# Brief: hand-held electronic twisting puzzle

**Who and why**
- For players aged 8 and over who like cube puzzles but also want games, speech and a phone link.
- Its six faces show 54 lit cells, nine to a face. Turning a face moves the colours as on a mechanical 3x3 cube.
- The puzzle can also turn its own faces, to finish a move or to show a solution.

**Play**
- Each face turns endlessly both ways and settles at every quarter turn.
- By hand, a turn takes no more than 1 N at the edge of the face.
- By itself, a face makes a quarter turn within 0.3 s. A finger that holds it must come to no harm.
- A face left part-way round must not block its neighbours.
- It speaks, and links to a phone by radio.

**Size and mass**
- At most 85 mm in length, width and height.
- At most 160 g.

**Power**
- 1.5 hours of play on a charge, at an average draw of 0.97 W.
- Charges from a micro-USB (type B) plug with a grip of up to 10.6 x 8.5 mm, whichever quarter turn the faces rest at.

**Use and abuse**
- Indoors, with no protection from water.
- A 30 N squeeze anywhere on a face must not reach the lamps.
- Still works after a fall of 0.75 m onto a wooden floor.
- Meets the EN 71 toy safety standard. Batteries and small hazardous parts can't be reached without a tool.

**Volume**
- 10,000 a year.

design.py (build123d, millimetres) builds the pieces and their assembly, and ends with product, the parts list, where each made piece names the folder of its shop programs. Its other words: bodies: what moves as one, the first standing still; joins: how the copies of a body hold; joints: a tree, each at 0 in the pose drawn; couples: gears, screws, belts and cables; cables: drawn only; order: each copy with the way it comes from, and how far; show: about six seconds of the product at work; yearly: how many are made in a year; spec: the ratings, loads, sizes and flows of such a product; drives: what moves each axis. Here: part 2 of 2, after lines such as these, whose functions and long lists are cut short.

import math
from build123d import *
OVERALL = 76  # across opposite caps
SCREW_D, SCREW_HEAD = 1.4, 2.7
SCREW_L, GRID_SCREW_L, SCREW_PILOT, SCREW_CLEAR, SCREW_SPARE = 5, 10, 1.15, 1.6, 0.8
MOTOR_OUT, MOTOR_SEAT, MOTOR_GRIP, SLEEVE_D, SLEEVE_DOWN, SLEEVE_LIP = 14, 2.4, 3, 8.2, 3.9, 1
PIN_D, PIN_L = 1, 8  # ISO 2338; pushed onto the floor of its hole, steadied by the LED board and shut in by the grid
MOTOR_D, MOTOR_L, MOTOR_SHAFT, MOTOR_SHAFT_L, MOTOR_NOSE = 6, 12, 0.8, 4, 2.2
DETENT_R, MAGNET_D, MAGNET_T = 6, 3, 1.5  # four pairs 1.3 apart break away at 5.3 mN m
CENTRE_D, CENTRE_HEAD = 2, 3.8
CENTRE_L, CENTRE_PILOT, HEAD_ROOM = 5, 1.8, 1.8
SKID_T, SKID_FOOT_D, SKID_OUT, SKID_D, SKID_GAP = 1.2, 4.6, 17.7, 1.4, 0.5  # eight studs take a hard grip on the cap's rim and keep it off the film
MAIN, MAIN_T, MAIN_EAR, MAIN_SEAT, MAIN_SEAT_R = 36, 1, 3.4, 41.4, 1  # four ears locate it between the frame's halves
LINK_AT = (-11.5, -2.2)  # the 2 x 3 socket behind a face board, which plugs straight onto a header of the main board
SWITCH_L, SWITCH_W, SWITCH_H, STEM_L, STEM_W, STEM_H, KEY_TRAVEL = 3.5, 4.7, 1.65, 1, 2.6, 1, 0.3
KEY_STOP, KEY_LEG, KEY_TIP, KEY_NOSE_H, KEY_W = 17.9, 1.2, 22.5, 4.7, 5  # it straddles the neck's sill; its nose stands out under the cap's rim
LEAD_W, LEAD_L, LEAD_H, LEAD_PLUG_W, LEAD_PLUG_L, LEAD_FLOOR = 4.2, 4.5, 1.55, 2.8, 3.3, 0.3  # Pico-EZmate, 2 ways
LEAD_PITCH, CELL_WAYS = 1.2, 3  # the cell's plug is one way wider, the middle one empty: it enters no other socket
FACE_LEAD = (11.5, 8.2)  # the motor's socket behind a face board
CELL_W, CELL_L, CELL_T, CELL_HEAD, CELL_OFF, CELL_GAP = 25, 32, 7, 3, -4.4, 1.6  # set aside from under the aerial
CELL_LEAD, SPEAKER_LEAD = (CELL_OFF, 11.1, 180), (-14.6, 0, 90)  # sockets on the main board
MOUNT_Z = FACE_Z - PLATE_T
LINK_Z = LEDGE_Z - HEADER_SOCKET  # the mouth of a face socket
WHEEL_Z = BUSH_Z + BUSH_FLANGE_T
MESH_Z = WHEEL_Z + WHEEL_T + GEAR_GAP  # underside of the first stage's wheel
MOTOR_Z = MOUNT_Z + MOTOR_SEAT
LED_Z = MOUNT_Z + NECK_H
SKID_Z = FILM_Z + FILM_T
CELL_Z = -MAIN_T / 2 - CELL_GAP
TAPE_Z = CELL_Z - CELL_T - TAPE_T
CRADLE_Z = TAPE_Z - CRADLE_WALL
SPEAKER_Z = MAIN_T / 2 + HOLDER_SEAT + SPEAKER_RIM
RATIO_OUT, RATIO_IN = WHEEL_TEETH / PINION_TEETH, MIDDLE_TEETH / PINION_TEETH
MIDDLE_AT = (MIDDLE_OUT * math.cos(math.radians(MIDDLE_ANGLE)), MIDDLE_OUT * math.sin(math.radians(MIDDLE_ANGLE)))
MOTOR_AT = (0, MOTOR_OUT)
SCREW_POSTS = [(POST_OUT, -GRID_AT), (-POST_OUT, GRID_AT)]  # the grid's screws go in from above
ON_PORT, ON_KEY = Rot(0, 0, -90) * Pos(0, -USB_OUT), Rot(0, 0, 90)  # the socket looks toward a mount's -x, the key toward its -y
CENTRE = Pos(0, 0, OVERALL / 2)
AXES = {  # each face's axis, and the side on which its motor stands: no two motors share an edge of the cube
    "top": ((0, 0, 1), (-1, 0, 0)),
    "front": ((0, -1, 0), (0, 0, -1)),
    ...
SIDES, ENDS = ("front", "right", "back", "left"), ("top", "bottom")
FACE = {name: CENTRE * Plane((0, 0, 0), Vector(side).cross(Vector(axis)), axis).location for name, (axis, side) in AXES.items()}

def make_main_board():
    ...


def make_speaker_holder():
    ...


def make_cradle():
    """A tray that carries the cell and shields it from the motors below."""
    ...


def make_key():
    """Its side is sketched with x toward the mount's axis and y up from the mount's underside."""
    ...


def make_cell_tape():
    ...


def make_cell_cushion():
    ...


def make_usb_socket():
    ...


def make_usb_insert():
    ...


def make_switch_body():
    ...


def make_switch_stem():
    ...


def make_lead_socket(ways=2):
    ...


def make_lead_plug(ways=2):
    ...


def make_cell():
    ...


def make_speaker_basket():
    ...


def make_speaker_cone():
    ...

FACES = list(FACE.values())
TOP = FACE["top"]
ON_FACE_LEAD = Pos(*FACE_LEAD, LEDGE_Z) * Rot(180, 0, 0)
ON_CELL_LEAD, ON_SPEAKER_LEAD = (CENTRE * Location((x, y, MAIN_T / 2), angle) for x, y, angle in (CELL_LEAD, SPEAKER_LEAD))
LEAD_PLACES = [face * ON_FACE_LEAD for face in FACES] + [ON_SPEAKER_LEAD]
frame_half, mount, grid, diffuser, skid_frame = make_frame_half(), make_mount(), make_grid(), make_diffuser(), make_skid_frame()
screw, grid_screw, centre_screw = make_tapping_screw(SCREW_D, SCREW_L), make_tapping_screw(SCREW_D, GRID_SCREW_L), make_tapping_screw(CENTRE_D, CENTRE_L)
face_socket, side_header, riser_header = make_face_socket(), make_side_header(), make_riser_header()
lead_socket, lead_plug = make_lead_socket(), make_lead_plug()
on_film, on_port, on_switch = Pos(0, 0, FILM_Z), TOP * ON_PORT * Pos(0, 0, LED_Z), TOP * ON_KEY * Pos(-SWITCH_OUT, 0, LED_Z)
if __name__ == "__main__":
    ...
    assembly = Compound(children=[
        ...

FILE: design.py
        *[face * Pos(0, 0, SKID_Z) * skid_frame for face in FACES],  # Skid frame
        *[face * Pos(*at, SKID_Z + SKID_T) * grid_screw for face in FACES for at in SCREW_POSTS],  # Grid screw
        FACE["top"] * on_film * diffuser,  # Top diffuser-1
        FACE["front"] * on_film * diffuser,  # Front diffuser-1
        FACE["right"] * on_film * diffuser,  # Right diffuser-1
        FACE["back"] * on_film * diffuser,  # Back diffuser-1
        FACE["left"] * on_film * diffuser,  # Left diffuser-1
        FACE["bottom"] * on_film * diffuser,  # Bottom diffuser-1
        on_port * make_usb_socket(),  # USB socket-1
        on_port * make_usb_insert(),  # USB insert-1
        on_switch * make_switch_body(),  # Power switch-1
        on_switch * make_switch_stem(),  # Switch stem-1
        TOP * ON_KEY * Pos(0, 0, MOUNT_Z) * Rot(90, 0, 0) * make_key(),  # Power key-1
        CENTRE * Pos(0, 0, -MAIN_T / 2) * make_main_board(),  # Main board-1
        *[face * Pos(*LINK_AT, LINK_Z) * face_socket for face in FACES],  # Face socket
        *[FACE[face] * Pos(LINK_AT) * side_header for face in SIDES],  # Side header
        *[FACE[face] * Pos(LINK_AT) * riser_header for face in ENDS],  # Riser header
        *[at * lead_socket for at in LEAD_PLACES],  # Lead socket
        *[at * lead_plug for at in LEAD_PLACES],  # Lead plug
        ON_CELL_LEAD * make_lead_socket(CELL_WAYS),  # Cell socket-1
        ON_CELL_LEAD * make_lead_plug(CELL_WAYS),  # Cell plug-1
        CENTRE * Pos(0, 0, CRADLE_Z) * make_cradle(),  # Cell cradle-1
        CENTRE * Pos(CELL_OFF, -CELL_HEAD / 2, TAPE_Z) * make_cell_tape(),  # Cell tape-1
        CENTRE * Pos(CELL_OFF, 0, CELL_Z) * make_cell(),  # Cell-1
        CENTRE * Pos(CELL_OFF, -CELL_HEAD / 2, CELL_Z) * make_cell_cushion(),  # Cell cushion-1
        CENTRE * Pos(0, 0, MAIN_T / 2) * make_speaker_holder(),  # Speaker holder-1
        CENTRE * Pos(0, 0, SPEAKER_Z) * make_speaker_basket(),  # Speaker-1
        CENTRE * Pos(0, 0, SPEAKER_Z) * make_speaker_cone(),  # Speaker cone-1
    ])


# ---- The product
NUMBER = {name: k for k, name in enumerate(FACE, 1)}
GLOW = {"top": "#b4d020", "front": "#0a3cff", "right": "#d8281c", "back": "#20b850", "left": "#ff7a10", "bottom": "#9cd0ff"}  # a solved cube
MOTOR = "coreless motor 6 x 12, knurled shaft 0.8, 3.7 V, 48000 rpm"  # the knurl stands 0.03 proud and is drawn smooth
SWITCH = "tactile switch, side push, 4.7 x 3.5 x 1.65, 1.6 N"
USB = "USB micro-B receptacle, through-hole tabs, 1.8 A"
SPEAKER = "small loudspeaker 15 x 3.5, 8 ohm, 0.5 W"


def one(piece, face):
    return f"{piece}-{NUMBER[face]}"


def each(piece, face, count):
    return [f"{piece}-{(NUMBER[face] - 1) * count + k + 1}" for k in range(count)]


def lamp_board(face):
    return "Port board-1" if face == "top" else f"LED board-{NUMBER[face] - 1}"


def film(face):
    return f"{face.capitalize()} diffuser-1"


def main_header(face):
    return f"Side header-{SIDES.index(face) + 1}" if face in SIDES else f"Riser header-{ENDS.index(face) + 1}"


def point(place, x=0, y=0, z=0):
    return [round(v, 4) for v in (place * Pos(x, y, z)).position]


def way(place, x, y, z):
    return [round(v, 4) for v in ((place * Pos(x, y, z)).position - place.position).normalized()]


def via(place, at, heading):
    return ["core", point(place, *at), way(place, *heading)]


def put(copies, place=CENTRE, side=(0, 0, 1), travel=15):
    return {"put": [copies] if isinstance(copies, str) else copies, "from": way(place, *side), "travel": travel}


def face_joins(face):
    mount, spindle, wheel, board = (one(piece, face) for piece in ("Mount", "Spindle", "Wheel", "Face board"))
    lower_bush, upper_bush = each("Bush", face, 2)
    return [
        [one("Cap", face), one("Cross", face), "snap"],
        [wheel, spindle, "press"],
        *[[magnet, wheel, "glue"] for magnet in each("Wheel magnet", face, 4)],  # toughened epoxy for nylon, cured on a steel nest that draws them onto the floor; none stands above the wheel's face
        [one("Sensing magnet", face), spindle, "glue"],
        [lower_bush, mount, "press"],
        [upper_bush, lamp_board(face), "press"],
        [one("Motor can", face), mount, "glue"],  # UV-curing acrylic for polycarbonate, wicked in at the mouth and cured through the sleeve
        [one("Pinion", face), one("Motor shaft", face), "press"],
        [one("Pin socket", face), lamp_board(face), "solder"],
        *[[one(part, face), board, "solder"] for part in ("Pin header", "Face socket", "Lead socket")],
        [main_header(face), "Main board-1", "solder"],
        [one("Lead plug", face), one("Lead socket", face), "press"],  # all plugs hold by their friction locks and pull out again
    ]


def face_steps(face):
    """One face, built aside as a module: all from above until it is screwed shut, then turned over once."""
    at, under = FACE[face], (0, 0, -1)
    lower_bush, upper_bush = each("Bush", face, 2)
    port = [put(["USB socket-1", "USB insert-1"], at, under), put(["Power switch-1", "Switch stem-1"], at, under)] if face == "top" else []
    return [
        {"group": f"{face} wheel", "steps": [{"put": [one("Wheel", face)]}, put(each("Wheel magnet", face, 4), at)]},
        {"group": f"{face} spindle", "steps": [{"put": [one("Spindle", face)]}, put(f"@{face} wheel", at, under), put(one("Sensing magnet", face), at, under)]},
        {"group": f"{face} motor", "steps": [{"put": [one("Motor can", face), one("Motor shaft", face)]}, put(one("Pinion", face), at)]},
        {"group": f"{face} face board", "steps": [
            {"put": [one("Face board", face)]},
            put([one("Face socket", face), one("Lead socket", face)], at, under),
            put(one("Pin header", face), at),
        ]},
        {"group": f"{face} LED board", "steps": [{"put": [lamp_board(face)]}, put(one("Pin socket", face), at, under), *port, put(upper_bush, at, under)]},
        {"group": f"{face} module", "steps": [
            {"put": [one("Mount", face)]},
            put([one("Gear pin", face), lower_bush], at),
            put(f"@{face} spindle", at),
            put(one("Middle gear", face), at),
            *([put("Power key-1", at)] if face == "top" else []),
            put(f"@{face} LED board", at),
            put(one("Light grid", face), at),
            put(film(face), at),
            put(one("Skid frame", face), at),
            put(each("Grid screw", face, 2), at),
            put(one("Cross", face), at),
            put(one("Centre screw", face), at),
            put(each("Mount magnet", face, 4), at, under),  # the wheel's magnets draw them in, and throw out one that is the wrong way up
            put(f"@{face} motor", at, under, 20),
            put(f"@{face} face board", at, under, 20),
            put(each("Board screw", face, 2), at, under),
            put(one("Lead plug", face), at, under),
        ]},
    ]


def fit_module(face):
    return [put(f"@{face} module", FACE[face], travel=30), put(each("Mount screw", face, 4), FACE[face])]


def pair(plug, *paths):
    """A red and a black lead that end in one plug."""
    return [
        {"d": d, "finish": finish, "through": [*path, via(plug, (x, -LEAD_PLUG_L / 2, 0.75 * LEAD_H), (0, 1, 0))]}
        for (d, x, path), finish in zip(paths, ("red plastic", "black plastic"))
    ]


def motor_leads(face):
    at, rear = FACE[face], MOTOR_Z - MOTOR_L + 0.4
    turn = [(0, rear, (0, 0, -1)), (2, rear - 1.8, (1, 0, 0)), (4.2, rear, (0.3, 0, 1))]  # back up beside the can
    return pair(at * ON_FACE_LEAD, *[
        (0.5, x, [*[via(at, (side, MOTOR_OUT + x, z), heading) for side, z, heading in turn], via(at, (FACE_LEAD[0] - 2 + x, MOTOR_OUT - 0.5 + x, 18.8), (1, -0.5, 0.7))])
        for x in (0.6, -0.6)
    ])


product = {
    "name": "3x3",
    "yearly": 10000,
    "pieces": {
        "Frame half": {"folder": "frame_half", "material": "ABS", "finish": "white plastic"},
        "Cap": {"folder": "cap", "material": "PC", "finish": "#645a54 clear"},
        "Cross": {"folder": "cross", "material": "PC", "finish": "clear"},
        "Mount": {"folder": "mount", "material": "PC", "finish": "clear"},
        "Light grid": {"folder": "light_grid", "material": "ABS", "finish": "white plastic"},
        # one milky white film on all faces; its finish is the colour that the LEDs light it in
        **{film(face)[:-2]: {"folder": "diffuser", "material": "PET", "finish": f"{GLOW[face]} plastic"} for face in FACE},
        "Skid frame": {"folder": "skid_frame", "material": "acetal (POM)", "finish": "dark grey plastic"},
        "Spindle": {"folder": "spindle", "material": "zinc", "finish": "zinc"},
        "Wheel": {"folder": "wheel", "material": "PA6", "finish": "black plastic"},
        "Middle gear": {"folder": "middle_gear", "material": "acetal (POM)", "finish": "dark grey plastic"},
        "Pinion": {"folder": "pinion", "material": "PA6", "finish": "white plastic"},
        "Bush": {"folder": "bush", "material": "acetal (POM)", "finish": "black plastic"},
        "Power key": {"folder": "power_key", "material": "ABS", "finish": "white plastic"},
        "Speaker holder": {"folder": "speaker_holder", "material": "ABS", "finish": "white plastic"},
        "Cell cradle": {"folder": "cell_cradle", "material": "ABS", "finish": "white plastic"},
        "Cell tape": {"folder": "cell_tape", "material": "foam", "finish": "black foam"},
        "Cell cushion": {"folder": "cell_cushion", "material": "foam", "finish": "black foam"},
        "Face board": {"folder": "face_board", "material": "FR4", "finish": "dark green"},
        "LED board": {"folder": "led_board", "material": "FR4", "finish": "black"},
        "Port board": {"folder": "port_board", "material": "FR4", "finish": "black"},
        "Main board": {"folder": "main_board", "material": "FR4", "finish": "green"},
        "Mount screw": {"bought": f"TAPPING {SCREW_D}x{SCREW_L}", "finish": "nickel"},
        "Board screw": {"bought": f"TAPPING {SCREW_D}x{SCREW_L}", "finish": "nickel"},
        "Grid screw": {"bought": f"TAPPING {SCREW_D}x{GRID_SCREW_L}", "finish": "blackened steel"},
        "Centre screw": {"bought": f"TAPPING {CENTRE_D}x{CENTRE_L}", "finish": "blackened steel"},
        "Gear pin": {"bought": f"ISO2338 {PIN_D}x{PIN_L}"},
        "Wheel magnet": {"bought": f"MAGNET {MAGNET_D}x{MAGNET_T}"},
        "Mount magnet": {"bought": f"MAGNET {MAGNET_D}x{MAGNET_T}"},
        "Sensing magnet": {"bought": "disc magnet 3 x 2, magnetised across, neodymium", "material": "neodymium magnet", "finish": "nickel", "grams": 0.106},
        "Motor can": {"bought": MOTOR, "material": "steel, nickel plated", "finish": "nickel", "grams": 1.33},
        "Motor shaft": {"bought": MOTOR, "material": "stainless steel", "finish": "steel", "grams": 0.068},
        "Pin header": {"bought": "pin header 1x6, 1.27 mm pitch, straight, 1 A", "material": "brass pins in pbt", "finish": "black plastic", "grams": 0.1},
        "Pin socket": {"bought": "pin header, female 1x6, 1.27 mm pitch, 4.4 mm high, 1 A", "material": "bronze contacts in pbt", "finish": "black plastic", "grams": 0.12},
        "Face socket": {"bought": "pin header, female 2x3, 1.27 mm pitch, surface mount, 4.4 mm high, 1 A", "material": "bronze contacts in pa6", "finish": "black plastic", "grams": 0.11},
        "Side header": {"bought": "pin header 2x3, 1.27 mm pitch, right angle, 1 A", "material": "brass pins in pa6", "finish": "black plastic", "grams": 0.09},
        "Riser header": {"bought": "pin header 2x3, 1.27 mm pitch, board stacker 16.4 mm, 1 A", "material": "brass pins in pa6", "finish": "black plastic", "grams": 0.2},
        "Lead socket": {"bought": "Pico-EZmate socket 78171-0002, 2 ways, 3 A", "material": "brass contacts in lcp", "finish": "black plastic", "grams": 0.04},
        "Lead plug": {"bought": "Pico-EZmate plug 78172-0002, 2 ways, keyed, 3 A", "material": "bronze contacts in lcp", "finish": "white plastic", "grams": 0.03},
        "Cell socket": {"bought": "Pico-EZmate socket 78171-0003, 3 ways, 3 A", "material": "brass contacts in lcp", "finish": "black plastic", "grams": 0.05},
        "Cell plug": {"bought": "Pico-EZmate plug 78172-0003, 3 ways, keyed, 3 A", "material": "bronze contacts in lcp", "finish": "white plastic", "grams": 0.04},
        "USB socket": {"bought": USB, "material": "steel, tin plated", "finish": "nickel", "grams": 0.22},
        "USB insert": {"bought": USB, "material": "lcp", "finish": "black plastic", "grams": 0.05},
        "Power switch": {"bought": SWITCH, "material": "pa6 and steel", "finish": "steel", "grams": 0.06},
        "Switch stem": {"bought": SWITCH, "material": "pa6", "finish": "black plastic", "grams": 0.01},
        "Cell": {"bought": "lithium polymer pouch cell 702530, 3.7 V, 500 mAh, 5 C, with 2 A protection board that has its own thermistor", "material": "cell in aluminium foil", "finish": "aluminium", "grams": 10.5},
        "Speaker": {"bought": SPEAKER, "material": "zinc steel", "finish": "zinc steel", "grams": 1.2},
        "Speaker cone": {"bought": SPEAKER, "material": "polyester film", "finish": "black", "grams": 0.04},
    },
    "bodies": {
        "core": ["Frame half-1", "Frame half-2"],
        **{face: [*[one(piece, face) for piece in ("Spindle", "Wheel", "Cap", "Cross", "Centre screw", "Sensing magnet")], *each("Wheel magnet", face, 4)] for face in FACE},
        **{f"{face} gear": [one("Middle gear", face)] for face in FACE},
        **{f"{face} rotor": [one("Motor shaft", face), one("Pinion", face)] for face in FACE},
        "key": ["Power key-1", "Switch stem-1"],  # the key only lies against the stem, whose spring returns both
    },
    "joins": [
        *[join for face in FACE for join in face_joins(face)],
        ["USB socket-1", "Port board-1", "solder"],
        ["Power switch-1", "Port board-1", "solder"],
        ["Lead socket-7", "Main board-1", "solder"],
        ["Cell socket-1", "Main board-1", "solder"],
        ["Lead plug-7", "Lead socket-7", "press"],
        ["Cell plug-1", "Cell socket-1", "press"],
        ["Cell tape-1", "Cell cradle-1", "glue"],  # tape and cushion are self-adhesive
        ["Cell-1", "Cell tape-1", "glue"],
        ["Cell cushion-1", "Cell-1", "glue"],
        ["Speaker holder-1", "Main board-1", "glue"],
        ["Speaker-1", "Speaker holder-1", "glue"],
    ],
    "joints": [
        *[
            {"name": face + part, "type": "hinge", "on": "core", "moves": face + part, "at": point(FACE[face], *at), "axis": AXES[face][0]}
            for face in FACE
            for part, at in (("", (0, 0, WHEEL_Z)), (" gear", (*MIDDLE_AT, MESH_Z)), (" rotor", (*MOTOR_AT, MOTOR_Z)))
        ],
        {"name": "key", "type": "slide", "on": "core", "moves": "key", "at": point(TOP * ON_KEY, -KEY_STOP, 0, LED_Z - SWITCH_H / 2), "axis": way(TOP * ON_KEY, 1, 0, 0), "range": [0, KEY_TRAVEL]},
    ],
    "couples": [
        couple
        for face in FACE
        for couple in (
            {"follows": f"{face} gear", "drive": face, "ratio": -RATIO_OUT, "between": [one("Middle gear", face), one("Wheel", face)]},
            {"follows": f"{face} rotor", "drive": f"{face} gear", "ratio": -RATIO_IN, "between": [one("Pinion", face), one("Middle gear", face)]},
        )
    ],
    # 0.72 mN m/A x 29.6 x 0.85: 0.35 A rated, 0.6 A at the controller's limit; leaving a detent takes 0.4 A
    "drives": [{"joint": face, "by": [one("Motor can", face), one("Motor shaft", face)], "rated": 0.0063, "peak": 0.0108, "speed": 900, "brake": False} for face in FACE],
    # VBUS   5 V, 0.5 A: USB socket > port board > pin header > top face board > riser header > charger and power path on the main board
    # VBAT   3.7 V, 1.1 A at the peak: cell with its protection > lead pair in a three-way plug > main board; on charge, VBUS feeds the cube and the cell only charges
    # VSYS   VBAT behind the main board's soft-starting switch > each face's header and socket > H-bridge and regulator
    # VLED   4.5 V, 0.2 A, stepped up from VSYS on the main board > each face's header and socket > pin header > ten LEDs
    # +3V3   from a regulator on the main board and on each face board, under 0.03 A
    # Motor  one at a time: DRV8833 on its face board, pulsed to a mean of 0.6 A at most, its peaks cut at 1.3 A > lead pair; a cap that is held is let go after 0.2 s
    # Angle  a Hall angle sensor on the axis, behind each face board > that board's controller > LINK way of the header
    # LEDs   that controller > pin header > level shifter > ten in a chain
    # Charge VBUS and the charger's status > main controller, which keeps all motors off while a plug is in and shows the charge on the cells
    # Key    power switch > pin header > KEY way of the top header > main controller, which opens the VSYS switch: drives and LEDs go dead
    # Voice  filter and divider > amplifier on the main board, 0.46 W at most > lead pair > speaker
    # No cable crosses a joint, and nothing turns inside the core.
    "cables": [
        *[lead for face in FACE for lead in motor_leads(face)],
        *pair(ON_CELL_LEAD, *[
            (0.7, x, [via(CENTRE, (CELL_LEAD[0] - x, CELL_L / 2 - 0.6, z), (0, 0, 1)) for z in (CELL_Z - 1, -0.9)])
            for x in (-LEAD_PITCH, LEAD_PITCH)
        ]),
        *pair(ON_SPEAKER_LEAD, *[
            (0.5, x, [*[via(CENTRE, (-out, x / 2, SPEAKER_Z - 1.7), (-1, 0, 0)) for out in (5.9, 8.6)], via(CENTRE, (-10.8, x, 6), (0, 0, -1))])
            for x in (0.6, -0.6)
        ]),
    ],
    "order": [
        *[step for face in FACE for step in face_steps(face)],
        {"group": "main board", "steps": [
            {"put": ["Main board-1"]},
            put([*[main_header(face) for face in ("right", "back", "bottom")]], side=(0, 0, -1)),
            put([*[main_header(face) for face in ("front", "left", "top")], "Lead socket-7", "Cell socket-1"]),
            put("Speaker holder-1"),
            put(["Speaker-1", "Speaker cone-1"]),
            put("Lead plug-7"),
        ]},
        {"put": ["Frame half-1"]},
        put("Cell cradle-1", travel=25),
        put("Cell tape-1"),
        put("Cell-1"),
        put("Cell cushion-1"),
        put("@main board", travel=25),
        put("Cell plug-1"),
        put("Frame half-2", travel=30),
        *[step for face in (*SIDES, *ENDS[::-1]) for step in fit_module(face)],
        *[put(one("Cap", face), FACE[face]) for face in FACE],  # prised off again, a cap bares its module's screws
    ],
    "show": [
        {"light": True, "seconds": 0.4},
        *[
            {"move": {face: angle}, "seconds": 0.6}
            for face, angle in (("front", -90), ("top", 90), ("left", 180), ("right", -90), ("back", 90), ("bottom", 90), ("top", -90), ("front", 90), ("left", 0))
        ],
    ],
    "spec": {"size": [OVERALL] * 3, "grams": 129, "volts": 3.7, "watts": 0.97, "run_hours": 1.5},
}
